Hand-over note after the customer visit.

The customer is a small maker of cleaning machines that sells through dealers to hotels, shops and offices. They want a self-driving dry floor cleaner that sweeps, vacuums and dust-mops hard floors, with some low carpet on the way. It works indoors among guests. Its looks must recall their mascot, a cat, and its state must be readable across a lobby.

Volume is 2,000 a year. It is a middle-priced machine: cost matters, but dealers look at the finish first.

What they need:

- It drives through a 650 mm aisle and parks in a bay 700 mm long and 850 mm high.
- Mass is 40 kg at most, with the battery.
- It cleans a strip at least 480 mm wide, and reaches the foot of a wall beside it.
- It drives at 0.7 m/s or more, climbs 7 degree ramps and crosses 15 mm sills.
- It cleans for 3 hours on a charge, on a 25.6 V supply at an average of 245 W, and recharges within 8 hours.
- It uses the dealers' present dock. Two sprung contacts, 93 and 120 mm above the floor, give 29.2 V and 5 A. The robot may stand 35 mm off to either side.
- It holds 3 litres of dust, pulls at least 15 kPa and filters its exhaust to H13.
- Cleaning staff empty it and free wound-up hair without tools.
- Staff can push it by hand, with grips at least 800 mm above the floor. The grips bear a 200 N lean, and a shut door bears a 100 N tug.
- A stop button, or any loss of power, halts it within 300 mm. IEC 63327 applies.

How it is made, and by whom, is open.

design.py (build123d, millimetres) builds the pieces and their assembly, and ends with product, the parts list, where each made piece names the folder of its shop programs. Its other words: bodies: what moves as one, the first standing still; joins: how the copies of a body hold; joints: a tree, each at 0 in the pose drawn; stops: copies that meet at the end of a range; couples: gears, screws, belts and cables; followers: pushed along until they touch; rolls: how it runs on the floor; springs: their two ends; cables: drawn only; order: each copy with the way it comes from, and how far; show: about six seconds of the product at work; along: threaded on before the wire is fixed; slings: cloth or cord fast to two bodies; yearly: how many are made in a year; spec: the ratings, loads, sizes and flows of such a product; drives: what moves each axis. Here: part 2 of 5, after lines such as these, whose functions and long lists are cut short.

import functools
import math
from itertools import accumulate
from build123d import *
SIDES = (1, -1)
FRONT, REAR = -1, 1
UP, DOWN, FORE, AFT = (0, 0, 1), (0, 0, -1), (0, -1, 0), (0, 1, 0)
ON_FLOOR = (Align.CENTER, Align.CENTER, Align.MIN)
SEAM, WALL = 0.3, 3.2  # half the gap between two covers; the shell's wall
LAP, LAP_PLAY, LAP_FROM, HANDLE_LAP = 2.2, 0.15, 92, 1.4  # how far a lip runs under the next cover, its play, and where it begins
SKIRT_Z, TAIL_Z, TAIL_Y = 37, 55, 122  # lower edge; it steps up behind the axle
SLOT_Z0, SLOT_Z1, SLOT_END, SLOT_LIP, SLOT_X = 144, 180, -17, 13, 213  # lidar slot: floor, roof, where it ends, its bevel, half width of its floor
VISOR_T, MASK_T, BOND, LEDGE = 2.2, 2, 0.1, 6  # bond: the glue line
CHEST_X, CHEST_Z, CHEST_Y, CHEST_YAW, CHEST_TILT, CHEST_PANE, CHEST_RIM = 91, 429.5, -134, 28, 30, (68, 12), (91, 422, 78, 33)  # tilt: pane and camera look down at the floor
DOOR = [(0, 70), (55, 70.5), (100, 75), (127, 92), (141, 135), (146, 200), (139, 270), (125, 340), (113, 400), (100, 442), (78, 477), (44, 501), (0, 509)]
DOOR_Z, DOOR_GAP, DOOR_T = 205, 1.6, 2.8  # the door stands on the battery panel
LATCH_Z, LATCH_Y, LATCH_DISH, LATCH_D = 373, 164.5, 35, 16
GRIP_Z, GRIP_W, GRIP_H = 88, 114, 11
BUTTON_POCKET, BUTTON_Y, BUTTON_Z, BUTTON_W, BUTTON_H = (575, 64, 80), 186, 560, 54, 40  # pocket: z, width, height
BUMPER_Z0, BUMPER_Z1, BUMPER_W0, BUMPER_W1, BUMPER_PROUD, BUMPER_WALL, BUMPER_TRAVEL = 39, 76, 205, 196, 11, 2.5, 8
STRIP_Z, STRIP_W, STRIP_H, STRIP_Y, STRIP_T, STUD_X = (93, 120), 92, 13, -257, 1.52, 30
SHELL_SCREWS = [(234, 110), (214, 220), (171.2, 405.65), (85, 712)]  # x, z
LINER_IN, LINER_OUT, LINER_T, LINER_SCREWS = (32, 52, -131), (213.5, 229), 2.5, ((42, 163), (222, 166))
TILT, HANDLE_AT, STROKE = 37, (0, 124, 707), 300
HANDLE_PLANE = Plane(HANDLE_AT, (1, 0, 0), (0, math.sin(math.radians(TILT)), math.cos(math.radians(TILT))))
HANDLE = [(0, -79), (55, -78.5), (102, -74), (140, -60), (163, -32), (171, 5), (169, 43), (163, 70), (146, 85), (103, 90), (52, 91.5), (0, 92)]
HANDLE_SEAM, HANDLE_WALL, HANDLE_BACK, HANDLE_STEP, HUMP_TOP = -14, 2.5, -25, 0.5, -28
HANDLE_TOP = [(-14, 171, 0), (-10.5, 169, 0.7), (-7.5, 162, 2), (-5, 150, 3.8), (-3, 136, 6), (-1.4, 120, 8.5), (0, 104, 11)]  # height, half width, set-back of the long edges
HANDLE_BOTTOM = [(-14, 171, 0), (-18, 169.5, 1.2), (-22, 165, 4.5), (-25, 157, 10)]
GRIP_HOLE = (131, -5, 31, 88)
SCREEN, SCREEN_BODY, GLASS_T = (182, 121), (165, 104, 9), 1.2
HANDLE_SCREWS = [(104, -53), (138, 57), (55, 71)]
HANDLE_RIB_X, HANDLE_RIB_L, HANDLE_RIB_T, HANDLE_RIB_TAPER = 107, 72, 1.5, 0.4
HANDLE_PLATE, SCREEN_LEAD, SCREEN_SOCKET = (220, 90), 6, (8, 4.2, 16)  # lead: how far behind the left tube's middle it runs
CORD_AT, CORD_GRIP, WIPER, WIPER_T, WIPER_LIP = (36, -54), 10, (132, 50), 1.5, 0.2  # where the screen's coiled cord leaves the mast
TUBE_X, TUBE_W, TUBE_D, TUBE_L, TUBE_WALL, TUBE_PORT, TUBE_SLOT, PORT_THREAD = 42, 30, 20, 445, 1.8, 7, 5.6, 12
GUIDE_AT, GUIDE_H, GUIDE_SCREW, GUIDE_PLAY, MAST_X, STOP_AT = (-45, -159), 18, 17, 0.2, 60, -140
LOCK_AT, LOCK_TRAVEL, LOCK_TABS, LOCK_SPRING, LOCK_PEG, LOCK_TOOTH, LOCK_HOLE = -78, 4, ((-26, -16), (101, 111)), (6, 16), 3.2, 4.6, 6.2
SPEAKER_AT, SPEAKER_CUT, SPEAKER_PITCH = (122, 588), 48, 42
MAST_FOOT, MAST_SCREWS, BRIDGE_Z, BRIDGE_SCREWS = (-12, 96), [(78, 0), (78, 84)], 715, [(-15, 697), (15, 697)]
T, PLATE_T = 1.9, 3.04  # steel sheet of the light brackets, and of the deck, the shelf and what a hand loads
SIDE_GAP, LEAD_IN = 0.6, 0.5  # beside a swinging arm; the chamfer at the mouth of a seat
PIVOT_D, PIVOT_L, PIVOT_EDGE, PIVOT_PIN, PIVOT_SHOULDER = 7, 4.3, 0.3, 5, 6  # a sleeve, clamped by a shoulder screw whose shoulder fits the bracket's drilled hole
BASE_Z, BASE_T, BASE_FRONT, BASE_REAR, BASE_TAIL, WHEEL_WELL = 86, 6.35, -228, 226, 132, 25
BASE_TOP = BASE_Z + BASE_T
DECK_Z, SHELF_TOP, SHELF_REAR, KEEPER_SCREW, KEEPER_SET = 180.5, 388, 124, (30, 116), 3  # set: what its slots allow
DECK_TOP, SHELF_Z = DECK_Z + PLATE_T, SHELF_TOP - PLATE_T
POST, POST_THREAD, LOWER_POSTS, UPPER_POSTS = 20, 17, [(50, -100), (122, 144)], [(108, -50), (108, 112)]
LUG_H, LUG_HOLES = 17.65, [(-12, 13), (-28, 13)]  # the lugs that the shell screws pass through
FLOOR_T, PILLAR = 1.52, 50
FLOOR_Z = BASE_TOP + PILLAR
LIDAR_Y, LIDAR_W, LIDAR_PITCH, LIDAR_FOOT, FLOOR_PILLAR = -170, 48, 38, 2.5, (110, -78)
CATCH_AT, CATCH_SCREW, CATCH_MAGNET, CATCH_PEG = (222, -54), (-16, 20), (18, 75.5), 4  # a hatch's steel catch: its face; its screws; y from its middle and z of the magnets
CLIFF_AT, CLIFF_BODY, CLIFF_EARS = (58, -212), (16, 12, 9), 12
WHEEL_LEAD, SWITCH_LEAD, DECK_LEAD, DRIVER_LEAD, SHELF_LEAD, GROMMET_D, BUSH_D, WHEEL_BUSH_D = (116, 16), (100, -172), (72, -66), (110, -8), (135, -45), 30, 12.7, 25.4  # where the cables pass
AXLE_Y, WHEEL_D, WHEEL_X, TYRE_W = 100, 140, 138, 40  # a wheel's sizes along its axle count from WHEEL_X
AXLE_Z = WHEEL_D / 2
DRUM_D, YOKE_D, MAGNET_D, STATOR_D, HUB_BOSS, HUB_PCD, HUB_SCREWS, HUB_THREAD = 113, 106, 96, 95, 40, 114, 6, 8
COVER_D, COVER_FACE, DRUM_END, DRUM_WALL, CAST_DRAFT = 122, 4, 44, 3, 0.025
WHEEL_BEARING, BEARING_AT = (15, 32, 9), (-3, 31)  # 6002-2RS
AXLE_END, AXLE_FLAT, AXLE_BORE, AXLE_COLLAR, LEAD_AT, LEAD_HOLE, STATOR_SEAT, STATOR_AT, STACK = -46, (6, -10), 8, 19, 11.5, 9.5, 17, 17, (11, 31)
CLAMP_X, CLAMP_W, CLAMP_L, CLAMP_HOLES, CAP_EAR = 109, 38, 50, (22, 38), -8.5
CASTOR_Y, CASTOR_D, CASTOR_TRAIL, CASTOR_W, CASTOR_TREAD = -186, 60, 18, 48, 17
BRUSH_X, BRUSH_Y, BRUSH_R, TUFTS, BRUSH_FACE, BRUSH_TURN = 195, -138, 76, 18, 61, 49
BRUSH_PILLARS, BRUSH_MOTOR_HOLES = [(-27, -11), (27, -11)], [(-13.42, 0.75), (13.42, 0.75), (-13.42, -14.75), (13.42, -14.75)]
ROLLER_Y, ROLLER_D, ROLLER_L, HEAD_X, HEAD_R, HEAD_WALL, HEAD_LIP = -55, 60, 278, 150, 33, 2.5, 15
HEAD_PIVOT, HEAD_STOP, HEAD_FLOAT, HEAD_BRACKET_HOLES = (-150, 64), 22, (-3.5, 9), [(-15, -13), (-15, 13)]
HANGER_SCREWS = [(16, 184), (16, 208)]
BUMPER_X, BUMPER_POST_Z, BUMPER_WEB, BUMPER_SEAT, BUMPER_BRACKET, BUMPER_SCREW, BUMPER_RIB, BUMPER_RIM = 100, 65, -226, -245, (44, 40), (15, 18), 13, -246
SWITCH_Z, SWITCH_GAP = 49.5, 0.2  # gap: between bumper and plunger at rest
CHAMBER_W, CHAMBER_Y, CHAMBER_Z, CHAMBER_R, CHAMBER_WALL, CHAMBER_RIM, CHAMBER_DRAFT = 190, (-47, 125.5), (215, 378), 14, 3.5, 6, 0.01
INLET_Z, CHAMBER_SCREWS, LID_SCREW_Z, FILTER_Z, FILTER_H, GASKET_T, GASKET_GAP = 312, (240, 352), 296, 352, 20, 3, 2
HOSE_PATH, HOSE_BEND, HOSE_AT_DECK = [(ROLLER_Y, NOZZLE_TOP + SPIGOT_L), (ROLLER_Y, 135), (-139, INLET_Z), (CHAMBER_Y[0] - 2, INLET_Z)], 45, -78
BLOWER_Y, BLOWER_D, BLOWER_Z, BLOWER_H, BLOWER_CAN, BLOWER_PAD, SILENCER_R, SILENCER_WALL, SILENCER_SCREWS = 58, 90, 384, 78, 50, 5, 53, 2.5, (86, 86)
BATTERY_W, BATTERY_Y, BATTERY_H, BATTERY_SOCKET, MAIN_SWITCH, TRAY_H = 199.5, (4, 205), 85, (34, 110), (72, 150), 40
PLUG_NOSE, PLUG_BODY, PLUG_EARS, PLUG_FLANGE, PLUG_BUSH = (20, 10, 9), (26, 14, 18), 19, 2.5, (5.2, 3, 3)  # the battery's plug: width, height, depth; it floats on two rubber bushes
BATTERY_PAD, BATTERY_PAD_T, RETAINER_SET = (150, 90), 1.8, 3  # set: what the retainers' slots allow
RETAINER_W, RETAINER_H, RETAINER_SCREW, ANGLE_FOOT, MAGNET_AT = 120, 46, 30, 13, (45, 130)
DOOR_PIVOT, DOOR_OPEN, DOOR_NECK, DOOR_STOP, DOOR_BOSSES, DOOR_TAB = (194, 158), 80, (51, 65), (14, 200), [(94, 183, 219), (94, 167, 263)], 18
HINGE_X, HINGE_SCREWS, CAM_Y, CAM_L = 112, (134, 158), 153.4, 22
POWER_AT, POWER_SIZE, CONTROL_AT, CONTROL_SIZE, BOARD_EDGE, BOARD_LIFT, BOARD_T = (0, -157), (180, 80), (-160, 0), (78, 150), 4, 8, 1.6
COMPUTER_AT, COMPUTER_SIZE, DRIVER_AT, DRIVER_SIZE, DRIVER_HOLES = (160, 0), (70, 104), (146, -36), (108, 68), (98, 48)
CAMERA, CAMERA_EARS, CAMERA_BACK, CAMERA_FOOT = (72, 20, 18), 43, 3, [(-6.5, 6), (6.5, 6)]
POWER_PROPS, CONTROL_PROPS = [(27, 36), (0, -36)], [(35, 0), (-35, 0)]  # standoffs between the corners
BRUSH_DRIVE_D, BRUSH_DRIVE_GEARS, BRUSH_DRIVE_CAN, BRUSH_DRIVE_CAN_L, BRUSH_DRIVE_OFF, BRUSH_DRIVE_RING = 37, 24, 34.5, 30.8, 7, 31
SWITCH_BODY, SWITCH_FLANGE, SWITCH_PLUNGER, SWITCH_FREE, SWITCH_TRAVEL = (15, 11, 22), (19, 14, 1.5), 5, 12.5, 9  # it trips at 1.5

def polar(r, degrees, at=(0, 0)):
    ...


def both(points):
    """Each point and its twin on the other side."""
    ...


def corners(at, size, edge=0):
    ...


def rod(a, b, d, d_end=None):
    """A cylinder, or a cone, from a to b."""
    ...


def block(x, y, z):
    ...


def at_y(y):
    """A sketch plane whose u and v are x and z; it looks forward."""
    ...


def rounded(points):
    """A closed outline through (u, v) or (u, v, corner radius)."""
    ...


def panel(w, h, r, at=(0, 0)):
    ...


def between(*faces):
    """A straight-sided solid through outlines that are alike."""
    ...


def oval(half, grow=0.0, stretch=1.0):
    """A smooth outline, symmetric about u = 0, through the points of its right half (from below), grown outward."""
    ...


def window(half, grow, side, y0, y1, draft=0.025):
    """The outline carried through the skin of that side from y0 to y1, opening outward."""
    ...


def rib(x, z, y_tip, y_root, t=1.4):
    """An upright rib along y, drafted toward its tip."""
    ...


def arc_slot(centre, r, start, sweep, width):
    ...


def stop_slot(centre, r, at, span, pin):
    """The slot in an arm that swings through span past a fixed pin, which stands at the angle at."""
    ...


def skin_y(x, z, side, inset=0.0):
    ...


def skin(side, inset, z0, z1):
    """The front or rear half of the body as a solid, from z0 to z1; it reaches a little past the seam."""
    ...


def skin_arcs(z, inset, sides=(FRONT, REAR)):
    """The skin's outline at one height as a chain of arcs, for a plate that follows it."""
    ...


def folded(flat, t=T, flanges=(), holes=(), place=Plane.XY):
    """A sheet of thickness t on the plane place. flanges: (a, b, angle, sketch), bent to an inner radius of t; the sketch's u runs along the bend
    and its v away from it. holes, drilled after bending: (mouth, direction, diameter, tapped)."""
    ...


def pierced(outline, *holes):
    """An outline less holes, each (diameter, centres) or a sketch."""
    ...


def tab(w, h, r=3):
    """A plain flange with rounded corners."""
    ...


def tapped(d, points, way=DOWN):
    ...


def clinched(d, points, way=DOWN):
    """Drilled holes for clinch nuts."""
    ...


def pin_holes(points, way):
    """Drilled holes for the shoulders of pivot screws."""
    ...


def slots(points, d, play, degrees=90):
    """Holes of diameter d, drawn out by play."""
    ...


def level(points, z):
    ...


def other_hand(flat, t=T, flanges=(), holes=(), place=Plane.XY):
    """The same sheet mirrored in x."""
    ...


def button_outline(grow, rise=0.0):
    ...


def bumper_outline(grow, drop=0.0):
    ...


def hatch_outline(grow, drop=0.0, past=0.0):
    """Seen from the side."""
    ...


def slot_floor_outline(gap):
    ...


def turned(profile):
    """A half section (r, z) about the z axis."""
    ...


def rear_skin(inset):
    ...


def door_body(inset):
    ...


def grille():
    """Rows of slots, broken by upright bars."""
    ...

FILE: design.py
def make_rear_door():
    with BuildPart() as door:
        add(door_body(0))
        add(door_body(DOOR_T), mode=Mode.SUBTRACT)
        add(window(DOOR, -2 * SEAM, REAR, 110, 260), mode=Mode.INTERSECT)
        add(block((-200, 200), (0, 300), (0, DOOR_Z + DOOR_GAP / 2)), mode=Mode.SUBTRACT)
        add(rear_skin(DOOR_T / 2) & Compound([rod((x, y, z), (x, 210, z), 7, 7.6) for x, y, z in both(DOOR_BOSSES)]))
        holes = [Solid.extrude(at_y(130) * slot, (0, 70, 0)) for slot in grille()]
        holes += [rod((x, y - 1, z), (x, skin_y(x + 1.2, z + 1.2, REAR, 2), z), 2.95, 2.6) for x, y, z in both(DOOR_BOSSES)]
        holes += [rod((0, 150, LATCH_Z), (0, 180, LATCH_Z), LATCH_D + 0.3), rod((0, 180, DOOR[-1][1] - 1), (0, 200, DOOR[-1][1] - 1), 13)]  # latch, finger notch
        add(holes, mode=Mode.SUBTRACT)
    return door.part


def panel_body(inset):
    floor = skin_y(GRIP_W / 2, GRIP_Z, REAR) - 3 - inset
    return skin(REAR, inset, 50, 220).cut(between(*[at_y(y) * panel(GRIP_W + 2 * g, GRIP_H + 2 * g, 3 + g, (0, GRIP_Z)) for y, g in ((floor, 0.9 * inset - 0.5), (floor + 16, 0.9 * inset + 1))]))


MAGNET_SEAT = BATTERY_Y[1] + T


def make_battery_panel():
    spots = both([MAGNET_AT])
    with BuildPart() as cover:
        add(panel_body(0))
        add(panel_body(DOOR_T).cut(*[rod((x, MAGNET_SEAT, z), (x, 240, z), 13, 13.9) for x, z in spots]), mode=Mode.SUBTRACT)
        add(window(DOOR, -2 * SEAM, REAR, 110, 260), mode=Mode.INTERSECT)
        add(block((-200, 200), (0, 300), (DOOR_Z - DOOR_GAP / 2, 600)), mode=Mode.SUBTRACT)
        add([rod((x, MAGNET_SEAT - 1, z), (x, MAGNET_SEAT + 3, z), 10.1) for x, z in spots], mode=Mode.SUBTRACT)  # 10 x 3 magnets
        add([rod((x, MAGNET_SEAT, z), (x, skin_y(x, z, REAR, DOOR_T) - 2, z), 9, 8.4) for x, z in spots], mode=Mode.SUBTRACT)
    return cover.part


# ---------------------------------------------------------------- Lower front
def skirt_skin(inset):
    return skin(FRONT, inset, SKIRT_Z - 8, 110)


HATCH_MAGNETS = [(CATCH_AT[1] + s * CATCH_MAGNET[0], CATCH_MAGNET[1]) for s in SIDES]


@functools.cache
def make_left_hatch():
    """Two magnets hold its top to a steel catch, and a peg places it."""
    (x, y), z = CATCH_AT, CATCH_MAGNET[1]
    with BuildPart() as hatch:
        add(between(upright(228) * hatch_outline(0.1), upright(248) * hatch_outline(-0.3)))
        add(skirt_skin(0), mode=Mode.INTERSECT)
        add(skirt_skin(WALL), mode=Mode.SUBTRACT)
        add(skirt_skin(WALL / 2) & Compound([rod((x - 3, y, z), (250, y, z), CATCH_PEG - 0.2, CATCH_PEG + 0.5), *(rod((x, *p), (250, *p), 13, 14) for p in HATCH_MAGNETS)]))
        add([rod((x, *p), (x + 3, *p), 10.2, 10.1) for p in HATCH_MAGNETS], mode=Mode.SUBTRACT)
        add([rod((x, *p), (x + depth, *p), 9, 8.4) for p, depth in zip(HATCH_MAGNETS, (17, 13))], mode=Mode.SUBTRACT)
    return hatch.part


def make_right_hatch():
    return mirror(make_left_hatch(), Plane.YZ)


def bumper_body(inset):
    return between(at_y(-170) * bumper_outline(-0.5 - inset), at_y(-280) * bumper_outline(-1.6 - inset)) & skirt_skin(inset - BUMPER_PROUD)


def bumper_room(less=0.0):
    """What lies behind its rim; the rim is deepest in the middle, where it ends just clear of the castor."""
    return skirt_skin(6 - less) - block((-300, 300), (-300, BUMPER_RIM - less), (0, 200))


def make_bumper():
    inner = []  # guide posts with seats for the springs, a stop rib of the full height on each side of them, and the pads that press the switches
    for x in (-BUMPER_X, BUMPER_X):
        inner.append(rod((x, BUMPER_WEB + PLATE_T, BUMPER_POST_Z), (x, -265, BUMPER_POST_Z), 6.8, 7.5))
        inner.append(rib(x, (BUMPER_POST_Z - 4.6, BUMPER_POST_Z + 4.6), BUMPER_WEB - BUMPER_TRAVEL, -265))
        inner.append(rib(x, (BUMPER_POST_Z - 9, BUMPER_Z1 - 2), BUMPER_SEAT, -266, 2))
        inner += [rib(x + s * BUMPER_RIB, (BUMPER_Z0 + 2, BUMPER_Z1 - 2), BUMPER_WEB - BUMPER_TRAVEL, -266, 2) for s in SIDES]
        inner.append(rib(x, (BUMPER_Z0 + 2, BUMPER_POST_Z - 8), BUMPER_WEB - SWITCH_FREE - SWITCH_GAP, -265, 2.2))
    with BuildPart() as bumper:
        add(bumper_body(0))
        add([bumper_body(BUMPER_WALL), bumper_room()], mode=Mode.SUBTRACT)
        add(bumper_body(BUMPER_WALL / 2) & inner[0].fuse(*inner[1:]))
        add([rod((x, BUMPER_WEB + PLATE_T + 1, BUMPER_POST_Z), (x, skin_y(x, BUMPER_POST_Z, FRONT, BUMPER_WALL - BUMPER_PROUD) + 1, BUMPER_POST_Z), 3.05, 2.4) for x in (-BUMPER_X, BUMPER_X)], mode=Mode.SUBTRACT)
    return bumper.part


def flat_charging_strip():
    return dict(flat=panel(STRIP_W, STRIP_H, STRIP_H / 2 - 0.05), t=STRIP_T)


def make_charging_strip():
    return folded(**flat_charging_strip())


def liner_line(back=0.0):
    """The slot's back wall in plan, from beside the lidar to the flank."""
    (x0, x1, y0), (x2, x3) = LINER_IN, LINER_OUT
    kink = 0.31 * back
    return [(x0, y0 + back), (x1 - kink, y0 + back), (x2 - kink, SLOT_END - LINER_T + back), (x3, SLOT_END - LINER_T + back)]


def liner_notch():
    """It clears the bend of the slot's floor"""
    return block((0, LINER_IN[1]), (LINER_IN[2] + 0.9, 0), (0, SLOT_Z0 + 1.6))


@functools.cache
def make_left_liner():
    with BuildPart() as liner:
        with BuildSketch(Plane.XY.offset(SLOT_Z0 + 0.2)):
            add(rounded(liner_line() + liner_line(LINER_T)[::-1]))
        extrude(amount=SLOT_Z1 - SLOT_Z0 - 0.8)
        with BuildSketch(at_y(0)):
            with Locations(*LINER_SCREWS):
                Circle(1.7)
            with Locations((118, 161)):
                with GridLocations(3, 3.2, 12, 3), Locations((0, 0)):
                    Circle(0.85)
                with GridLocations(3, 12.8, 10, 2):
                    Circle(0.85)
        extrude(amount=140, mode=Mode.SUBTRACT)
        add(liner_notch(), mode=Mode.SUBTRACT)
    return liner.part


def make_right_liner():
    return mirror(make_left_liner(), Plane.YZ)


# ================================================================ Handle, in HANDLE_PLANE
def handle_body(rows, inset):
    way = 1 if rows[-1][0] > HANDLE_SEAM else -1
    sections = [Plane.XY.offset(h - way * inset) * oval(HANDLE, -back - inset, (half + back) / HANDLE[5][0]) for h, half, back in rows]
    x, y, w, h = GRIP_HOLE
    grips = [between(*[Plane.XY.offset(z) * panel(w + 2 * g, h + 2 * g, 12 + g, (s * x, y)) for z, g in ((HANDLE_SEAM - 4 * way, inset - 1.6), (HANDLE_SEAM + 16 * way, inset + 1.5))]) for s in SIDES]
    return Solid.make_loft([f.outer_wire() for f in sections]).cut(*grips)


def handle_top_body(inset):
    return handle_body(HANDLE_TOP, inset) - Solid.extrude(Plane.XY.offset(-GLASS_T - BOND - inset) * panel(SCREEN[0] + 0.6 + 2 * inset, SCREEN[1] + 0.6 + 2 * inset, 10.3 + inset), (0, 0, 9))


HANDLE_FLOOR = HANDLE_BACK + HANDLE_WALL
PORT_SPOTS = both([(TUBE_X + s * TUBE_PORT, 0) for s in SIDES])


def handle_lap(outer, inner, h0, h1):
    """A band of the wall at the seam, round the edge and, 0.4 further out, round each grip"""
    x, y, w, h = GRIP_HOLE
    grip = lambda s, inset: panel(w + 2 * (inset - 1.4), h + 2 * (inset - 1.4), 12 + inset - 1.4, (s * x, y))
    bands = [Face(oval(HANDLE, -outer).outer_wire(), [oval(HANDLE, -inner).outer_wire()]), *(Face(grip(s, inner).outer_wire(), [grip(s, outer).outer_wire()]) for s in SIDES)]
    return [Solid.extrude(Plane.XY.offset(h0) * band, (0, 0, h1 - h0)) for band in bands]


def make_handle_top():
    spots = both(HANDLE_SCREWS)
    rib_ends = (HANDLE_FLOOR + PLATE_T, HANDLE_RIB_TAPER), (-HANDLE_WALL, 0)
    with BuildPart() as top:
        add(handle_top_body(0))
        add([handle_top_body(HANDLE_WALL), block((-200, 200), (-100, 100), (-30, HANDLE_SEAM + SEAM))], mode=Mode.SUBTRACT)
        add(handle_top_body(HANDLE_WALL / 2) & Compound([rod((*p, HANDLE_SEAM), (*p, 0), 5.8, 6.1) for p in spots]))
        add([rod((*p, HANDLE_FLOOR + 3), (*p, HANDLE_SEAM), 5.7, 5.8) for p in spots])
        add([rod((*p, HANDLE_FLOOR), (*p, -8.5), 2.4, 2.25) for p in spots], mode=Mode.SUBTRACT)
        extrude(Plane.XY.offset(-6) * panel(SCREEN_BODY[0] + 1, SCREEN_BODY[1] + 1, 2), 6, mode=Mode.SUBTRACT)
        for s in SIDES:  # two ribs stand on the ends of the handle plate and pass it a push on the grips
            add(between(*[Plane.XY.offset(z) * panel(HANDLE_RIB_T - less, HANDLE_RIB_L - less, 0.4, (s * HANDLE_RIB_X, 0)) for z, less in rib_ends]))
        h, half, back = HANDLE_TOP[1]  # a fine step runs round the upper edge
        step = between(*[Plane.XY.offset(h + up) * oval(HANDLE, -back - HANDLE_STEP - up / 20, (half + back) / HANDLE[5][0]) for up in (0, 12)])
        add(block((-200, 200), (-100, 100), (h, 1)) - step, mode=Mode.SUBTRACT)
        add(handle_lap(1.6 + LAP_PLAY, 2.75, HANDLE_SEAM - SEAM - HANDLE_LAP, HANDLE_SEAM + SEAM))
    return top.part


def handle_bottom_body(inset):
    return handle_body(HANDLE_BOTTOM, inset).cut(*[rod((*p, HANDLE_BACK - 1), (*p, HANDLE_BACK + 3 + inset), 7.4 + 1.6 * inset, 7 + 1.6 * inset) for p in both(HANDLE_SCREWS)])


def lead_port(grow):
    """The screen's socket passes it."""
    return panel(SCREEN_SOCKET[0] + 2 * grow, SCREEN_SOCKET[1] + 2 * grow, 0.6 + grow, (TUBE_X, SCREEN_LEAD))


def make_handle_bottom():
    with BuildPart() as bottom:
        add(handle_bottom_body(0))
        add([handle_bottom_body(HANDLE_WALL), block((-200, 200), (-100, 100), (HANDLE_SEAM - SEAM, 0))], mode=Mode.SUBTRACT)
        with BuildSketch(Plane.XY.offset(HANDLE_BACK)):  # sockets of the slide tubes, on which the stowed handle rests
            with Locations((TUBE_X, 0), (-TUBE_X, 0)):
                RectangleRounded(TUBE_W + 6.4, TUBE_D + 5, 4)
                RectangleRounded(TUBE_W + 0.4, TUBE_D + 0.4, 2, mode=Mode.SUBTRACT)
        extrude(amount=HUMP_TOP - HANDLE_BACK)
        add([rod((*p, HANDLE_BACK), (*p, HANDLE_SEAM), 3.4) for p in both(HANDLE_SCREWS)], mode=Mode.SUBTRACT)
        add([rod((*p, HANDLE_BACK), (*p, HANDLE_FLOOR), 4.4) for p in PORT_SPOTS], mode=Mode.SUBTRACT)
        mouth = Plane.XY.offset(HANDLE_FLOOR + PLATE_T + 0.6)
        add(between(Plane.XY.offset(HANDLE_FLOOR) * lead_port(1.2), mouth * lead_port(1.15)))  # a bush for the screen's lead, through the handle plate
        add(between(Plane.XY.offset(HANDLE_BACK) * lead_port(0.2), mouth * lead_port(0.3)), mode=Mode.SUBTRACT)
        for rebate in handle_lap(1.6, 4.6, HANDLE_SEAM - SEAM - HANDLE_LAP - 0.2, HANDLE_SEAM):
            add(rebate, mode=Mode.SUBTRACT)
    return bottom.part


def flat_handle_plate():
    """It carries a hand's load from the floor of the handle into the tubes' screws"""
    return dict(flat=pierced(panel(*HANDLE_PLATE, 10), (4.4, PORT_SPOTS), lead_port(1.4)), t=PLATE_T, place=Plane.XY.offset(HANDLE_FLOOR))


def make_handle_plate():
    return folded(**flat_handle_plate())


def make_touchscreen():
    """7 inch, 1024 x 600, with its cover glass and its own computer."""
    with BuildPart() as screen:
        extrude(panel(*SCREEN, 10), -GLASS_T)
        extrude(Plane.XY.offset(-GLASS_T) * panel(*SCREEN_BODY[:2], 2), -SCREEN_BODY[2])
    return screen.part


def make_screen_socket():
    """It ends the screen's lead in the foot of the left tube. The coiled cord is plugged in here, through the left disc's opening, with the handle drawn out."""
    w, d, deep = SCREEN_SOCKET
    with BuildPart() as socket:
        extrude(panel(w, d, 0.6), deep)
        extrude(panel(w - 1.4, d - 1.4, 0.3), 6, mode=Mode.SUBTRACT)
    return socket.part


BUTTON_BACK, BUTTON_SCREW = BUTTON_Y - 10, (8, BUTTON_Z - 2)


def make_unlock_button():
    face = BUTTON_Y + 7
    with BuildPart() as button:
        add(between(at_y(BUTTON_BACK) * button_outline(0), at_y(face) * button_outline(-0.4)))
        add(between(at_y(BUTTON_BACK) * button_outline(-2), at_y(face - 2) * button_outline(-2.4)), mode=Mode.SUBTRACT)
        add([rod((x, BUTTON_BACK, z), (x, face - 1, z), 5.6, 5.9) for x, z in both([BUTTON_SCREW])])
        add([rod((x, BUTTON_BACK, z), (x, face - 2, z), 2.4, 2.1) for x, z in both([BUTTON_SCREW])], mode=Mode.SUBTRACT)
    return button.part


# ================================================================ Frame. A flat_ function gives a sheet piece's blank, flanges and drilled holes.
def upright(x):
    """A sketch plane whose u and v are y and z."""
    return Plane.YZ.offset(x)


def onto(planes, points):
    """Points of each plane, in the product."""
    return [tuple(plane.from_local_coords((*p, 0)[:3])) for plane in planes for p in points]


def plan(points):
    return [p[:2] for p in points]


def standing(at, degrees=0):
    return Plane(at, (*polar(1, degrees), 0), UP)


def legs(half, y0, y1, angle, sketch, t=T):
    """Two like flanges along y, their outer faces at x = +-half; the sketch's u is y from the middle."""
    x = half - 2 * t
    return [((x, y0), (x, y1), angle, sketch.mirror(Plane.YZ)), ((-x, y1), (-x, y0), angle, sketch)]


HALF_TURNS = ((1, 0), (-1, 180))  # a side, and the turn about z that brings a piece there
LUG_PLANES = [[standing((s * x, SEAM - T / 2, top), turn) for s, turn in HALF_TURNS] for (x, _), top in zip(SHELL_SCREWS[::2], (BASE_TOP, SHELF_TOP))]
HEAD_BRACKET_PLANES = [standing((s * (HEAD_X - SIDE_GAP), HEAD_PIVOT[0] + HEAD_STOP / 2, BASE_Z), turn) for s, turn in HALF_TURNS]
BUMPER_PLANES = [standing((s * BUMPER_X, BUMPER_WEB, 0)) for s in SIDES]
RETAINER_PLANES = [standing((0, y, BASE_TOP + T), turn) for y, turn in zip(BATTERY_Y, (-90, 90))]
CHEST_PLANES = [standing((s * CHEST_X, CHEST_Y, SHELF_TOP), s * CHEST_YAW) for s in SIDES]
BRUSH_PLANES = [Plane((s * BRUSH_X, BRUSH_Y, BRUSH_FACE), (*polar(1, s * BRUSH_TURN), 0), DOWN) for s in SIDES]

CLAMP_PLANES = [standing((s * CLAMP_X, AXLE_Y, AXLE_Z)) for s in SIDES]
CLAMP_SPOTS = corners((0, 0), CLAMP_HOLES)
LIDAR_SPOTS = corners((0, LIDAR_Y), (LIDAR_PITCH, LIDAR_PITCH))
PILLAR_SPOTS = LIDAR_SPOTS + both([FLOOR_PILLAR])
RETAINER_SPOTS = [(ANGLE_FOOT, s * RETAINER_SCREW) for s in SIDES]
BOARD_SPOTS = [(at[0] + x, at[1] + y) for at, size, props in ((POWER_AT, POWER_SIZE, POWER_PROPS), (CONTROL_AT, CONTROL_SIZE, CONTROL_PROPS), (COMPUTER_AT, COMPUTER_SIZE, [])) for x, y in corners((0, 0), size, BOARD_EDGE) + props]
SILENCER_SPOTS = corners((0, BLOWER_Y), SILENCER_SCREWS)
BUSH_SPOTS, DECK_GROMMETS = both([SWITCH_LEAD]), [*both([DECK_LEAD]), DRIVER_LEAD]
CATCH_PLANES = [standing((s * CATCH_AT[0], CATCH_AT[1], BASE_Z), turn) for s, turn in HALF_TURNS]
CATCH_SPOTS = [(CATCH_SCREW[0], s * CATCH_SCREW[1]) for s in SIDES]
CLIFF_PLANES = [Plane((*p, BASE_Z), (1, 0, 0), DOWN) for p in both([CLIFF_AT])]


def flat_base_plate():
    with BuildSketch() as outline:
        add(skin_arcs(BASE_TOP, 7))
        add(rounded([(-300, BASE_FRONT), (300, BASE_FRONT), (300, WHEEL_WELL), (BASE_TAIL, WHEEL_WELL, 6), (BASE_TAIL, BASE_REAR),
                     (-BASE_TAIL, BASE_REAR), (-BASE_TAIL, WHEEL_WELL, 6), (-300, WHEEL_WELL)]), mode=Mode.INTERSECT)
        for s, (x, y) in zip(SIDES, plan(onto(BRUSH_PLANES, [(0, 20 - BRUSH_DRIVE_OFF)]))):  # notches for the brush motors
            with Locations((x, y)):
                SlotCenterToCenter(40, BRUSH_DRIVE_D + 1, rotation=s * BRUSH_TURN - 90, mode=Mode.SUBTRACT)
    head = rounded([(74, -84, 8), (74, -26, 8), (-66, -26, 6), (-66, -3, 6), (-184, -3, 8), (-184, -68, 8), (-74, -68, 6), (-74, -84, 6)])  # the nozzle and the roller's motor rise here
    flat = pierced(outline.sketch, head, (5.5, both(LOWER_POSTS)), (10.5, [(0, CASTOR_Y)]), (BUSH_D, BUSH_SPOTS), (WHEEL_BUSH_D, [WHEEL_LEAD]))
    m4 = [*onto(LUG_PLANES[0], LUG_HOLES), *onto(HEAD_BRACKET_PLANES, HEAD_BRACKET_HOLES), *onto(BUMPER_PLANES, both([BUMPER_SCREW])),
          *onto(RETAINER_PLANES, RETAINER_SPOTS), *onto(CATCH_PLANES, CATCH_SPOTS), *both(HANGER_SCREWS), *corners(DRIVER_AT, DRIVER_HOLES)]
    threads = ((3, PILLAR_SPOTS + onto(BRUSH_PLANES, BRUSH_PILLARS) + onto(CLIFF_PLANES, both([(CLIFF_EARS, 0)]))), (4, m4), (5, onto(CLAMP_PLANES, CLAMP_SPOTS)))
    return dict(flat=flat, t=BASE_T, place=Plane.XY.offset(BASE_Z), holes=[h for d, spots in threads for h in tapped(d, level(plan(spots), BASE_TOP))])


def make_base_plate():
    return folded(**flat_base_plate())


def flat_deck():
    """It is also the roof of the lidar's slot."""
    with BuildSketch() as outline:
        add(skin_arcs(DECK_TOP, WALL + 0.8, (FRONT,)))
        add(skin_arcs(DECK_TOP, 8, (REAR,)))
        add(panel(2 * HINGE_X + 2, 200, 6, (0, CHAMBER_Y[1] + 100)), mode=Mode.SUBTRACT)  # the door's arms swing here
    flat = pierced(outline.sketch, (5.5, both(LOWER_POSTS + UPPER_POSTS)), (58, [(0, HOSE_AT_DECK)]), (GROMMET_D, DECK_GROMMETS))
    return dict(flat=flat, t=PLATE_T, place=Plane.XY.offset(DECK_Z), holes=[(p, DOWN, 4.2, False) for p in level(BOARD_SPOTS, DECK_TOP)])


def make_deck():
    return folded(**flat_deck())


def flat_shelf():
    with BuildSketch() as outline:
        add(skin_arcs(SHELF_TOP, WALL + 1.5))
        add(rounded([(-200, -200), (200, -200), (200, SHELF_REAR - 40), (120, SHELF_REAR - 12), (120, SHELF_REAR), (-120, SHELF_REAR),
                     (-120, SHELF_REAR - 12), (-200, SHELF_REAR - 40)]), mode=Mode.INTERSECT)
        add(panel(2 * MAST_X - 2, 200, 5, (0, -156)), mode=Mode.SUBTRACT)  # the stowed slide tubes and the screen's cord pass here
    flat = pierced(outline.sketch, (5.5, both(UPPER_POSTS)), (BLOWER_D + 10, [(0, BLOWER_Y)]), (GROMMET_D, both([SHELF_LEAD])))
    m4 = [*onto(LUG_PLANES[1], LUG_HOLES), *onto(CHEST_PLANES, CAMERA_FOOT), *both([*MAST_SCREWS, KEEPER_SCREW]), *SILENCER_SPOTS]
    return dict(flat=flat, t=PLATE_T, place=Plane.XY.offset(SHELF_Z), holes=clinched(4, level(plan(m4), SHELF_TOP)))


def make_shelf():
    return folded(**flat_shelf())


def post(length, cross_holes):
    """Square bar, M5 at each end and M4 across."""
    with BuildPart() as bar:
        Box(POST, POST, length, align=ON_FLOOR)
        add([rod((0, 0, z), (0, 0, z + way * POST_THREAD), 5) for z, way in ((0, 1), (length, -1))], mode=Mode.SUBTRACT)
        add([rod((0, -POST, z), (0, POST, z), 4) for z in cross_holes], mode=Mode.SUBTRACT)
    return bar.part


LOWER_POST = DECK_Z - BASE_TOP, [z - BASE_TOP for z in HINGE_SCREWS]
UPPER_POST = SHELF_Z - DECK_TOP, [z - DECK_TOP for z in (*CHAMBER_SCREWS, LID_SCREW_Z)]


def make_lower_post():
    return post(*LOWER_POST)


def make_upper_post():
    return post(*UPPER_POST)


def flat_shell_lug():
    y, v = 1.5 * T, LUG_H - 2 * T
    ear = pierced(rounded([(16, 0), (16, 5, 3), (-12, v + 4.2, 5), (-24.2, v + 4.2, 3.5), (-24.2, v - 4.2, 3), (-16, 2), (-16, 0)]), (4.3, [(-20, v)]))
    return dict(flat=pierced(rounded([(-36, y), (-4, y), (-4, 20, 3), (-36, 20, 3)]), (4.5, LUG_HOLES)), flanges=[((-36, y), (-4, y), 90, ear)])


def make_shell_lug():
    return folded(**flat_shell_lug())


def flat_hatch_catch():
    """An angle under the base plate, whose face is x = 0."""
    x, y, v = -2 * T, CATCH_SCREW[1] + 8, BASE_Z - CATCH_MAGNET[1] - 2 * T
    top = pierced(rounded([(x, -y), (x, y), (CATCH_SCREW[0] - 7, y, 3), (CATCH_SCREW[0] - 7, -y, 3)]), (4.5, CATCH_SPOTS))
    return dict(flat=top, place=Plane.XY.offset(-T), flanges=[((x, -y), (x, y), -90, pierced(tab(2 * y, v + 7), (CATCH_PEG + 0.2, [(0, v)])))])


def make_hatch_catch():
    return folded(**flat_hatch_catch())


def flat_slot_floor():
    half, y = LINER_IN[1] - 2, LINER_IN[2] + LINER_T - FLOOR_T
    wing = [(half, y), (half, y - 2), (half + 3, y - 2), (half + 3, y + 6, 2), (100, -68, 5), (124, -68, 5), (196, SLOT_END - 1, 5), (300, SLOT_END - 1), (300, -300)]
    with BuildSketch() as outline:
        add(slot_floor_outline(SEAM))
        add(rounded(wing + [(-p[0], *p[1:]) for p in wing[::-1]]), mode=Mode.INTERSECT)
    x, z = LINER_SCREWS[0]
    return dict(flat=pierced(outline.sketch, (3.4, PILLAR_SPOTS), (14, [(0, LIDAR_Y)])), t=FLOOR_T, place=Plane.XY.offset(FLOOR_Z),
                flanges=[((half, y), (-half, y), 90, tab(2 * half, SLOT_Z1 - FLOOR_Z - 2 * FLOOR_T - 0.5))], holes=clinched(3, both([(x, y + FLOOR_T, z)]), AFT))


def make_slot_floor():
    return folded(**flat_slot_floor())


def flat_battery_tray():
    """Its two tongues lie under the retainers, on the same screws."""
    (y0, y1), half, reach = BATTERY_Y, BATTERY_W / 2 + 0.3 + T, ANGLE_FOOT + 8
    side = [(RETAINER_W / 2, y0 - reach, 3), (RETAINER_W / 2, y0, 3), (half - 2 * T, y0), (half - 2 * T, y1), (RETAINER_W / 2, y1, 3), (RETAINER_W / 2, y1 + reach, 3)]
    floor = pierced(rounded(side + [(-p[0], *p[1:]) for p in side[::-1]]), (4.5, plan(onto(RETAINER_PLANES, RETAINER_SPOTS))))
    return dict(flat=floor, place=Plane.XY.offset(BASE_TOP), flanges=legs(half, y0, y1, 90, tab(y1 - y0, TRAY_H - 2 * T, 12)))


def make_battery_tray():
    return folded(**flat_battery_tray())


def flat_battery_retainer():
    """An angle whose upright stands against x = 0. The front one carries the battery's plug on two studs."""
    x, y, (u, z) = 2 * T, RETAINER_W / 2, BATTERY_SOCKET
    upright_leg = pierced(tab(RETAINER_W, RETAINER_H - x), panel(PLUG_NOSE[0] + 2, PLUG_NOSE[1] + 2, 1, (u, z - BASE_TOP - T - x)))
    foot = rounded([(x, -y), (ANGLE_FOOT + 8, -y, 3), (ANGLE_FOOT + 8, y, 3), (x, y)])
    return dict(flat=pierced(foot, slots(RETAINER_SPOTS, 4.5, RETAINER_SET, 0)), flanges=[((x, y), (x, -y), 90, upright_leg)],
                holes=[((0, u + s * PLUG_EARS, z - BASE_TOP - T), (1, 0, 0), 3, False) for s in SIDES])


def make_battery_retainer():
    return folded(**flat_battery_retainer())


def flat_battery_pad():
    """Under the deck, it holds the battery down."""
    return dict(flat=panel(*BATTERY_PAD, 5, (0, 70)), t=BATTERY_PAD_T, place=Plane.XY.offset(DECK_Z - BATTERY_PAD_T))


def make_battery_pad():
    return folded(**flat_battery_pad())


def flat_bumper_bracket():
    (w, low), top = BUMPER_BRACKET, BASE_Z - 2 * PLATE_T
    half = [(BUMPER_RIB + 3.5, low, 4), (BUMPER_RIB + 3.5, BUMPER_Z1, 2), (w / 2, top)]  # the bumper's upper wall passes its waist
    web = pierced(rounded(half + [(-p[0], *p[1:]) for p in half[::-1]]), (7.4, [(0, BUMPER_POST_Z)]), panel(SWITCH_BODY[0] + 0.2, SWITCH_BODY[1] + 0.2, 0.5, (0, SWITCH_Z)))
    foot = pierced(tab(w, 20), (4.5, both([(BUMPER_SCREW[0], BUMPER_SCREW[1] - 2 * PLATE_T)])))
    return dict(flat=web, t=PLATE_T, place=Plane((0, 0, 0), (-1, 0, 0), AFT), flanges=[((w / 2, top), (-w / 2, top), 90, foot)])


def make_bumper_bracket():
    return folded(**flat_bumper_bracket())


CHEST_CAMERA = Plane((0, 0, CHEST_Z - SHELF_TOP), (1, 0, 0), (0, *polar(1, 180 + CHEST_TILT))).offset(-CAMERA_BACK)  # in a chest plane; it sees the floor from 0.2 m ahead of the bumper


def flat_camera_bracket():
    back, (c, s), w = CHEST_CAMERA.offset(-CAMERA[2]), polar(1, CHEST_TILT), 12
    y = back.origin.Y + ((back.origin.Z - 2 * T) * s - T) / c
    v = (y - back.origin.Y) * s + (back.origin.Z - 2 * T) * c
    half = [(w, 0), (w, v - 8, 4), (CAMERA_EARS + 6, v - 8, 3), (CAMERA_EARS + 6, v + 7, 3)]
    return dict(flat=pierced(rounded([(-w, y), (-w, -1, 3), (w, -1, 3), (w, y)]), (4.5, CAMERA_FOOT)),
                flanges=[((w, y), (-w, y), 90 + CHEST_TILT, rounded(half + [(-p[0], *p[1:]) for p in half[::-1]]))],
                holes=clinched(3, onto([back], both([(CAMERA_EARS, 0)])), -back.z_dir))


def make_camera_bracket():
    return folded(**flat_camera_bracket())


# ---------------------------------------------------------------- Hinge and latch of the rear door
DOOR_PINS = [DOOR_PIVOT, polar(*DOOR_STOP, DOOR_PIVOT)]
POST_BACK = LOWER_POSTS[1][1] + POST / 2


def flat_left_hinge_bracket():
    y, (low, high) = POST_BACK + 2 * T, (HINGE_SCREWS[0] - 9, HINGE_SCREWS[1] + 9)
    side = rounded([(y, low), (y + 6, low, 4), (DOOR_PIVOT[0] + 8, DOOR_PIVOT[1] - 8, 6), (DOOR_PIVOT[0] + 8, high, 6), (y, high)])
    web = pierced(tab(high - low, 14), (4.5, [(z - (low + high) / 2, LOWER_POSTS[1][0] - HINGE_X - 2 * T) for z in HINGE_SCREWS]))
    return dict(flat=side, place=upright(HINGE_X), flanges=[((y, high), (y, low), 90, web)], holes=pin_holes([(HINGE_X, *p) for p in DOOR_PINS], (1, 0, 0)))


def make_left_hinge_bracket():
    return folded(**flat_left_hinge_bracket())


def flat_right_hinge_bracket():
    return other_hand(**flat_left_hinge_bracket())


def make_right_hinge_bracket():
    return folded(**flat_right_hinge_bracket())


def flat_left_door_arm():
    """A swan neck that lifts the door over the battery panel; its arc slot stops the door."""
    (inner, outer), (r, start), x = DOOR_NECK, DOOR_STOP, HINGE_X - SIDE_GAP - PLATE_T
    middle, bends = (inner + outer) / 2, [[(y - 2 * PLATE_T, z + s * DOOR_TAB / 2) for s in (-1, 1)] for _, y, z in DOOR_BOSSES]
    (a, b), (c, d) = bends
    with BuildSketch() as arm:
        with Locations(DOOR_PIVOT):
            Circle(9)
        add(arc_slot(DOOR_PIVOT, r, start, DOOR_OPEN, PIVOT_D + 10))
        add(arc_slot(DOOR_PIVOT, middle, 140, 42, outer - inner))
        with Locations(polar(middle / 2, 182, DOOR_PIVOT)):
            Rectangle(middle, outer - inner, rotation=182)
        add(rounded([polar(inner, 142, DOOR_PIVOT), (*polar(inner + 1, 122, DOOR_PIVOT), 10), (a[0], a[1] - 3), b, (c[0], c[1] - 10, 6), d, (d[0] - 12, d[1], 4), (d[0] - 22, a[1], 20), polar(outer - 0.5, 152, DOOR_PIVOT)]))
        fillet(arm.vertices().sort_by_distance((*polar(inner, 174, DOOR_PIVOT), 0))[0], 4)
    pad = pierced(tab(DOOR_TAB, 18), (3.8, [(0, x - PLATE_T - DOOR_BOSSES[0][0])]))
    flat = pierced(arm.sketch, (PIVOT_D + 0.2, [DOOR_PIVOT]), stop_slot(DOOR_PIVOT, r, start, (-DOOR_OPEN, 0), PIVOT_D))
    return dict(flat=flat, t=PLATE_T, place=upright(x), flanges=[(*line, -90, pad) for line in bends])


def make_left_door_arm():
    return folded(**flat_left_door_arm())


def flat_right_door_arm():
    return other_hand(**flat_left_door_arm())


def make_right_door_arm():
    return folded(**flat_right_door_arm())


def flat_latch_cam():
    return dict(flat=pierced(rounded([(-7, -7, 5), (7, -7, 5), (6, CAM_L, 4), (-6, CAM_L, 4)]), panel(6.1, 6.1, 0.3)))


def make_latch_cam():
    return folded(**flat_latch_cam())


def flat_latch_keeper():
    x, y = KEEPER_SCREW
    outline = rounded([(x + 8, y - 7, 3), (x + 2, CAM_Y + 7, 4), (-x - 2, CAM_Y + 7, 4), (-x - 8, y - 7, 3)])
    return dict(flat=pierced(outline, slots(both([KEEPER_SCREW]), 4.5, KEEPER_SET), panel(2 * CAM_L + 6, T + 0.8, 1, (0, CAM_Y + T / 2))), place=Plane.XY.offset(SHELF_TOP))


def make_latch_keeper():
    return folded(**flat_latch_keeper())


# ---------------------------------------------------------------- Mast, slides and lock of the handle
def on_mast(v, h):
    """A point of the handle's plane as y and z."""
    return tuple(HANDLE_PLANE.from_local_coords((0, v, h)))[1:]


GUIDE_SPOTS = [on_mast(s * GUIDE_SCREW, h) for h in GUIDE_AT for s in SIDES]
SPEAKER_SPOTS = corners(SPEAKER_AT, (SPEAKER_PITCH, SPEAKER_PITCH))
SPRING_SPAN = LOCK_TABS[0][0] - LOCK_SPRING[1], LOCK_TABS[0][0]
MAST_FACE, SPRING_X = MAST_X + PLATE_T, MAST_X + PLATE_T / 2


def flat_left_mast_plate():
    z, (y0, y1), slit, half = SHELF_TOP + 2 * PLATE_T, MAST_FOOT, PLATE_T / 2 + 0.25, LOCK_SPRING[0] / 2 + 0.25
    side = rounded([(y0, z), (y1, z), (y1, 520, 20), (150, 552, 10), (174, 564, 6), (174, 588, 8), (152, 624, 10), (123, 661, 8), (81, 693, 8), (26, 708, 6),
                    (-24, 708, 6), (-24, 688, 10), (5, 604, 20), (y0, 520, 30)])
    (v0, v1), (w0, w1), (s0, _) = *LOCK_TABS, SPRING_SPAN
    front = [(s0, half), (v0, half), (v0, slit), (v1, slit)]
    front = front + [(v, -h) for v, h in front[::-1]] + [(s0 + v, s * LOCK_PEG / 2) for v, s in ((0, -1), (3, -1), (3, 1), (0, 1))]  # a tongue holds the spring's end
    rear = [(w0 - LOCK_TRAVEL, slit), (w1, slit), (w1, -slit), (w0 - LOCK_TRAVEL, -slit)]
    windows = [rounded([on_mast(v, LOCK_AT + h) for v, h in points]) for points in (front, rear)]
    flat = pierced(side, *windows, (4, GUIDE_SPOTS), (4.5, BRIDGE_SCREWS), (SPEAKER_CUT, [SPEAKER_AT]), (CORD_GRIP, [on_mast(*CORD_AT)]), panel(56, 110, 16, ((y0 + y1) / 2 + 2, 470)))
    foot = pierced(tab(y1 - y0, 20), (4.5, [((y0 + y1) / 2 - y, x - MAST_X - 2 * PLATE_T) for x, y in MAST_SCREWS]))
    holes = clinched(4, [(MAST_FACE, *on_mast(0, STOP_AT))], (-1, 0, 0)) + tapped(3, [(MAST_FACE, *p) for p in SPEAKER_SPOTS], (-1, 0, 0))
    return dict(flat=flat, t=PLATE_T, place=upright(MAST_X), flanges=[((y0, z), (y1, z), 90, foot)], holes=holes)


def make_left_mast_plate():
    return folded(**flat_left_mast_plate())


def flat_right_mast_plate():
    return other_hand(**flat_left_mast_plate())


def make_right_mast_plate():
    return folded(**flat_right_mast_plate())


def flat_stop_bridge():
    return dict(flat=pierced(Rectangle(2 * MAST_X - 4 * PLATE_T, 48), (16.2, [(0, 0)])), t=PLATE_T, place=Plane.XY.offset(BRIDGE_Z - PLATE_T), flanges=legs(MAST_X, -24, 24, -90, tab(48, 20), PLATE_T),
                holes=[h for s in SIDES for h in clinched(4, [(s * MAST_X, *p) for p in BRIDGE_SCREWS], (-s, 0, 0))])


def make_stop_bridge():
    return folded(**flat_stop_bridge())


def flat_lock_plate():
    """Two teeth drop into the slide tubes; the button pushes them out. Its greased tabs stand at both ends, so that the slanting push cannot cock it."""
    (v0, v1), (w0, w1), c, s = *LOCK_TABS, *polar(1, TILT)
    end = (BUTTON_BACK - 2 * PLATE_T - HANDLE_AT[1] - (LOCK_AT - 1.5 * PLATE_T) * s) / c
    (p0, p1), (t0, t1) = ((x - w / 2, x + w / 2) for x, w in ((SPRING_X, LOCK_PEG), (TUBE_X, LOCK_TOOTH)))
    inside, out, tip = MAST_X - 0.4, MAST_FACE + 3.5, 3 - TUBE_D / 2
    half = [(p0, v0), (p0, v0 - 3), (p1, v0 - 3), (p1, v0), (out, v0), (out, v1), (inside, v1), (inside, v1 + 3), (t1, v1 + 3),
            (t1, tip, 1), (t0, tip, 1), (t0, v1 + 3), (14, v1 + 3, 6), (14, w0, 6), (out, w0), (out, w1), (inside, w1), (inside, w1 + 3), (14, w1 + 3, 2), (14, end)]
    drop = on_mast(end, LOCK_AT - 1.5 * PLATE_T)[1] - BUTTON_SCREW[1]
    return dict(flat=rounded(half + [(-p[0], *p[1:]) for p in half[::-1]]), t=PLATE_T, place=Plane.XY.offset(LOCK_AT - PLATE_T / 2),
                flanges=[((14, end), (-14, end), TILT - 90, pierced(tab(28, drop + 6), (3.2, both([(BUTTON_SCREW[0], drop)]))))])


def make_lock_plate():
    return folded(**flat_lock_plate())


def make_slide_tube():
    """An extrusion with two screw ports; a screw in the long slot stops it at both ends. z is the handle's."""
    top, end = HANDLE_BACK, HANDLE_BACK - TUBE_L
    with BuildPart() as tube:
        extrude(Plane.XY.offset(end) * tube_section(), TUBE_L)
        add([rod((s * TUBE_PORT, 0, top), (s * TUBE_PORT, 0, top - PORT_THREAD), 4) for s in SIDES], mode=Mode.SUBTRACT)
        add([rod((0, -TUBE_D, h), (0, TUBE_D, h), LOCK_HOLE) for h in (LOCK_AT, LOCK_AT - STROKE)], mode=Mode.SUBTRACT)
        with BuildSketch(upright(TUBE_W / 2)):
            with Locations((0, STOP_AT - STROKE / 2)):
                SlotOverall(STROKE + 4, TUBE_SLOT, rotation=90)
        extrude(amount=-TUBE_WALL - 0.5, mode=Mode.SUBTRACT)
    return tube.part


def tube_section():
    with BuildSketch() as section:
        RectangleRounded(TUBE_W, TUBE_D, 2)
        RectangleRounded(TUBE_W - 2 * TUBE_WALL, TUBE_D - 2 * TUBE_WALL, 0.6, mode=Mode.SUBTRACT)
        with Locations((TUBE_PORT, 0), (-TUBE_PORT, 0)):
            Circle(3.7)
            Rectangle(TUBE_WALL, TUBE_D / 2 - 1, align=(Align.CENTER, Align.MAX))
            Circle(1.65, mode=Mode.SUBTRACT)
    return section.sketch


GUIDE_PILOT = 16


def make_slide_guide():
    """Two sleeves on a web, greased with silicone; it is drafted both ways from its middle."""
    def drafted(w, d, r, x, grow, mouth=0.0):
        half = [(GUIDE_H / 2 - mouth, grow), (GUIDE_H / 2, grow + mouth)][:2 if mouth else 1]
        return between(*[Plane.XY.offset(h) * panel(w + 2 * g, d + 2 * g, r, (x, 0)) for h, g in [*((-h, g) for h, g in half[::-1]), (0, 0), *half]])

    bosses = [(s, k * GUIDE_SCREW) for s in SIDES for k in SIDES]
    with BuildPart() as guide:
        extrude(panel(2 * MAST_X - 2, 2 * GUIDE_SCREW + 8, 3), 1.5, both=True)
        add([drafted(2 * (MAST_X - TUBE_X), TUBE_D + 6, 4, s * TUBE_X, -0.1) for s in SIDES])
        add([rod((s * MAST_X, v, 0), (s * (MAST_X - GUIDE_PILOT - 2), v, 0), 7.2) for s, v in bosses])
        add([rod((s * MAST_X, v, 0), (s * (MAST_X - GUIDE_PILOT), v, 0), 2.9, 2.6) for s, v in bosses], mode=Mode.SUBTRACT)
        add([drafted(TUBE_W + 2 * GUIDE_PLAY, TUBE_D + 2 * GUIDE_PLAY, 2, s * TUBE_X, 0.1, 0.8) for s in SIDES], mode=Mode.SUBTRACT)
    return guide.part


# ================================================================ Hub wheels
WHEEL_PLANES = [Plane((s * WHEEL_X, AXLE_Y, AXLE_Z), (0, s, 0), (s, 0, 0)) for s in SIDES]
HUB_SPOTS = [polar(HUB_PCD / 2, 360 * k / HUB_SCREWS) for k in range(HUB_SCREWS)]
INNER_SEAT, OUTER_SEAT = ((z, z + WHEEL_BEARING[2]) for z in BEARING_AT)
LEAD_FLOOR = LEAD_AT + 4, LEAD_AT + 5.45  # the bore ends in the drill's point
YOKE_SPAN = STACK[0] - 1, STACK[1] + 1
COVER_PILOT, GATE_FLAT = (YOKE_D - 0.06, 2.5), 0.3
JOURNAL, SEAT_D = WHEEL_BEARING[0] - 0.01, WHEEL_BEARING[1] - 0.02  # g6 and N7: the outer rings turn and are tight, the inner ones slide on
SEAT_END = OUTER_SEAT[0] - 1  # a wave washer stands between the stator and the outer bearing


def axle_profile():
    r, seat, collar, plain = JOURNAL / 2, STATOR_SEAT / 2 + 0.015, AXLE_COLLAR / 2, WHEEL_BEARING[0] / 2 - 0.02
    return [(plain - 0.5, AXLE_END), (plain, AXLE_END + 0.5), (plain, INNER_SEAT[0] - 1), (r, INNER_SEAT[0]), (r, INNER_SEAT[1]), (collar, INNER_SEAT[1]), (collar, STATOR_AT), (seat, STATOR_AT),
            (seat, SEAT_END - 0.4), (seat - 0.4, SEAT_END), (r, SEAT_END), (r, OUTER_SEAT[1] - 1), (r - 0.5, OUTER_SEAT[1] - 0.5)]


def make_wheel_axle():
    """The motor's lead leaves through its bore; the flat carries the torque, and its shoulder stands against the saddle."""
    profile = axle_profile()
    with BuildPart() as axle:
        with BuildSketch(Plane.XZ):
            add(rounded([(AXLE_BORE / 2, AXLE_END), *profile, (0, profile[-1][1]), (0, LEAD_FLOOR[1]), (AXLE_BORE / 2, LEAD_FLOOR[0])]))
        revolve()
        add([block((-10, 10), (AXLE_FLAT[0], 10), (AXLE_END, AXLE_FLAT[1])), rod((0, 0, LEAD_AT), (0, 12, LEAD_AT), LEAD_HOLE)], mode=Mode.SUBTRACT)
    return axle.part


def make_lead_sleeve():
    with BuildPart() as sleeve:
        add(rod((0, 5, LEAD_AT), (0, 10, LEAD_AT), LEAD_HOLE))
        add(rod((0, 5, LEAD_AT), (0, 10, LEAD_AT), LEAD_HOLE - 1.5), mode=Mode.SUBTRACT)
    return sleeve.part


def make_lead_plug():
    """Squeezed in the mouth of the axle's bore, it grips the lead and keeps the dust out."""
    r, lead = AXLE_BORE / 2 + 0.2, 2.25
    with BuildPart() as plug:
        add(turned([(lead, AXLE_END - 2), (5.5, AXLE_END - 2, 0.8), (5.5, AXLE_END), (r, AXLE_END), (r, AXLE_END + 7), (r - 0.7, AXLE_END + 8), (lead, AXLE_END + 8)]))
    return plug.part


def drum_outside(play=0.0):
    """The drum's rim with the six ribs that take the cover's screws and key the tyre."""
    less = 2 * CAST_DRAFT * (DRUM_END - COVER_FACE) / 2
    ribs = [rod((*p, COVER_FACE), (*p, DRUM_END), 7.4 + play, 7.4 - less + play) for p in HUB_SPOTS]
    return rod((0, 0, COVER_FACE), (0, 0, DRUM_END), DRUM_D + play, DRUM_D - less + play).fuse(*ribs)


def drum_room(stock=0.0):
    """The inside of the drum; stock: what the lathe takes off the two bores."""
    floor, r, seat, boss = DRUM_END - DRUM_WALL, YOKE_D / 2, SEAT_D / 2, HUB_BOSS / 2
    lean = lambda depth: CAST_DRAFT * depth * (stock > 0)
    return turned([(0, COVER_FACE), (r + LEAD_IN, COVER_FACE), (r - stock, COVER_FACE + LEAD_IN + stock), (r - stock - lean(YOKE_SPAN[1] - COVER_FACE), YOKE_SPAN[1]), (r - 1.6, YOKE_SPAN[1]), (r - 2, floor, 1.5), (boss + 0.2, floor, 1.5),
                   (boss - 0.3, OUTER_SEAT[0]), (seat + LEAD_IN, OUTER_SEAT[0]), (seat - stock, OUTER_SEAT[0] + LEAD_IN + stock),
                   (seat - stock - lean(WHEEL_BEARING[2]), OUTER_SEAT[1]), (seat - 2.5, OUTER_SEAT[1]), (seat - 2.6, floor), (0, floor)])


def make_wheel_drum(stock=0.0):
    with BuildPart() as drum:
        add(drum_outside())
        add(drum_room(stock), mode=Mode.SUBTRACT)
        if not stock:
            add([rod((*p, COVER_FACE), (*p, COVER_FACE + HUB_THREAD), 3) for p in HUB_SPOTS], mode=Mode.SUBTRACT)
    return drum.part

def make_wheel_cover(stock=0.0):
    back, seat, boss, pilot, (z0, z1) = COVER_FACE - DRUM_WALL, SEAT_D / 2 - stock, HUB_BOSS / 2, COVER_PILOT[0] / 2, INNER_SEAT
    lean, top = CAST_DRAFT * (stock > 0), COVER_FACE + COVER_PILOT[1]
    with BuildPart() as cover:
        with BuildSketch(Plane.XZ):
            add(rounded([(11.1, z0 - 2), (boss - 0.4, z0 - 2, 1), (boss, back, 1), (COVER_D / 2, back), (COVER_D / 2, COVER_FACE), (pilot + stock, COVER_FACE), (pilot + stock - 2 * lean, top - LEAD_IN - stock),
                         (pilot - LEAD_IN, top), (pilot - 2.4, top), (pilot - 2.6, COVER_FACE, 0.8), (boss, COVER_FACE, 0.8), (boss - 0.1, z1), (SEAT_D / 2 + LEAD_IN, z1), (seat, z1 - LEAD_IN - stock),
                         (seat - 9 * lean, z0), (13.5, z0), (13.4, z0 - 0.5), (11.2, z0 - 0.5)]))
        revolve()
        add(block((-10, 10), (COVER_D / 2 - GATE_FLAT, COVER_D), (back, COVER_FACE)), mode=Mode.SUBTRACT)
        if not stock:
            add([rod((*p, 0), (*p, COVER_FACE), 3.4) for p in HUB_SPOTS], mode=Mode.SUBTRACT)
    return cover.part


def make_tyre():
    r, z0, z1 = WHEEL_D / 2, DRUM_END - TYRE_W, DRUM_END
    grooves = [p for z in (z0 + 13, z1 - 13) for p in ((r, z - 1.5), (r - 1.5, z - 0.7), (r - 1.5, z + 0.7), (r, z + 1.5))]
    with BuildPart() as tyre:
        with BuildSketch(Plane.XZ):
            add(rounded([(DRUM_D / 2 - 2, z0), (r, z0, 5), *grooves, (r, z1, 5), (DRUM_D / 2 - 2, z1)]))
        revolve()
        add(drum_outside(2 * BOND), mode=Mode.SUBTRACT)
    return tyre.part


def make_stator():
    """27 wound teeth on a pressed steel spider."""
    r, (z0, z1) = STATOR_D / 2, STACK
    with BuildPart() as stator:
        with BuildSketch(Plane.XZ):
            add(rounded([(STATOR_SEAT / 2, STATOR_AT), (27, STATOR_AT), (27, z0), (31, z0), (31, z1), (27, z1), (27, STATOR_AT + 4), (13, STATOR_AT + 4), (13, z1 - 1), (STATOR_SEAT / 2, z1 - 1)]))
        revolve()
        with BuildSketch(Plane.XY.offset(z0)):
            Circle(r)
            Circle(r - 2, mode=Mode.SUBTRACT)
            with PolarLocations(r - 1, 27, 180 / 27):
                Rectangle(4, 2, mode=Mode.SUBTRACT)
        extrude(amount=z1 - z0)
        with Locations((0, 0, (z0 + z1) / 2)), PolarLocations(38.2, 27):
            Box(15, 6.6, z1 - z0 + 6)  # coils
    return stator.part


def make_magnet_ring():
    """30 magnets in a steel yoke."""
    with BuildPart() as ring:
        with BuildSketch(Plane.XY.offset(YOKE_SPAN[0])):
            Circle(YOKE_D / 2 - 0.03)
            Circle(MAGNET_D / 2, mode=Mode.SUBTRACT)
            with PolarLocations(MAGNET_D / 2, 30):
                Rectangle(5, 1.2, mode=Mode.SUBTRACT)
        extrude(amount=YOKE_SPAN[1] - YOKE_SPAN[0])
        chamfer(ring.faces().sort_by(Axis.Z)[-1].outer_wire().edges(), LEAD_IN)
    return ring.part


def make_wave_washer():
    with BuildPart() as washer:
        add(ring(20, WHEEL_BEARING[0] + 0.3, SEAT_END, OUTER_SEAT[0] + 0.2))
    return washer.part


def make_encoder_ring():
    with BuildPart() as ring:
        with BuildSketch(Plane.XY.offset(COVER_FACE)):
            Circle(HUB_BOSS / 2 + 5)
            Circle(HUB_BOSS / 2 + 0.05, mode=Mode.SUBTRACT)
        extrude(amount=3)
        chamfer(ring.edges().group_by(Axis.Z)[0].sort_by(SortBy.RADIUS)[0], 0.8)
    return ring.part


def make_encoder_reader():
    with BuildPart() as reader:
        add(block((-7, 7), (-25, -18), (COVER_FACE + 3.6, STATOR_AT)))
        fillet(reader.edges().filter_by(Axis.Z), 1)
    return reader.part


def make_axle_saddle():
    """The axle's flat bears on it; its origin is on the axle."""
    with BuildPart() as saddle:
        add(block((-CLAMP_W / 2, CLAMP_W / 2), (-CLAMP_L / 2, CLAMP_L / 2), (AXLE_FLAT[0], BASE_Z - AXLE_Z)))
        with Locations(*CLAMP_SPOTS):
            Hole(2.75)
    return saddle.part
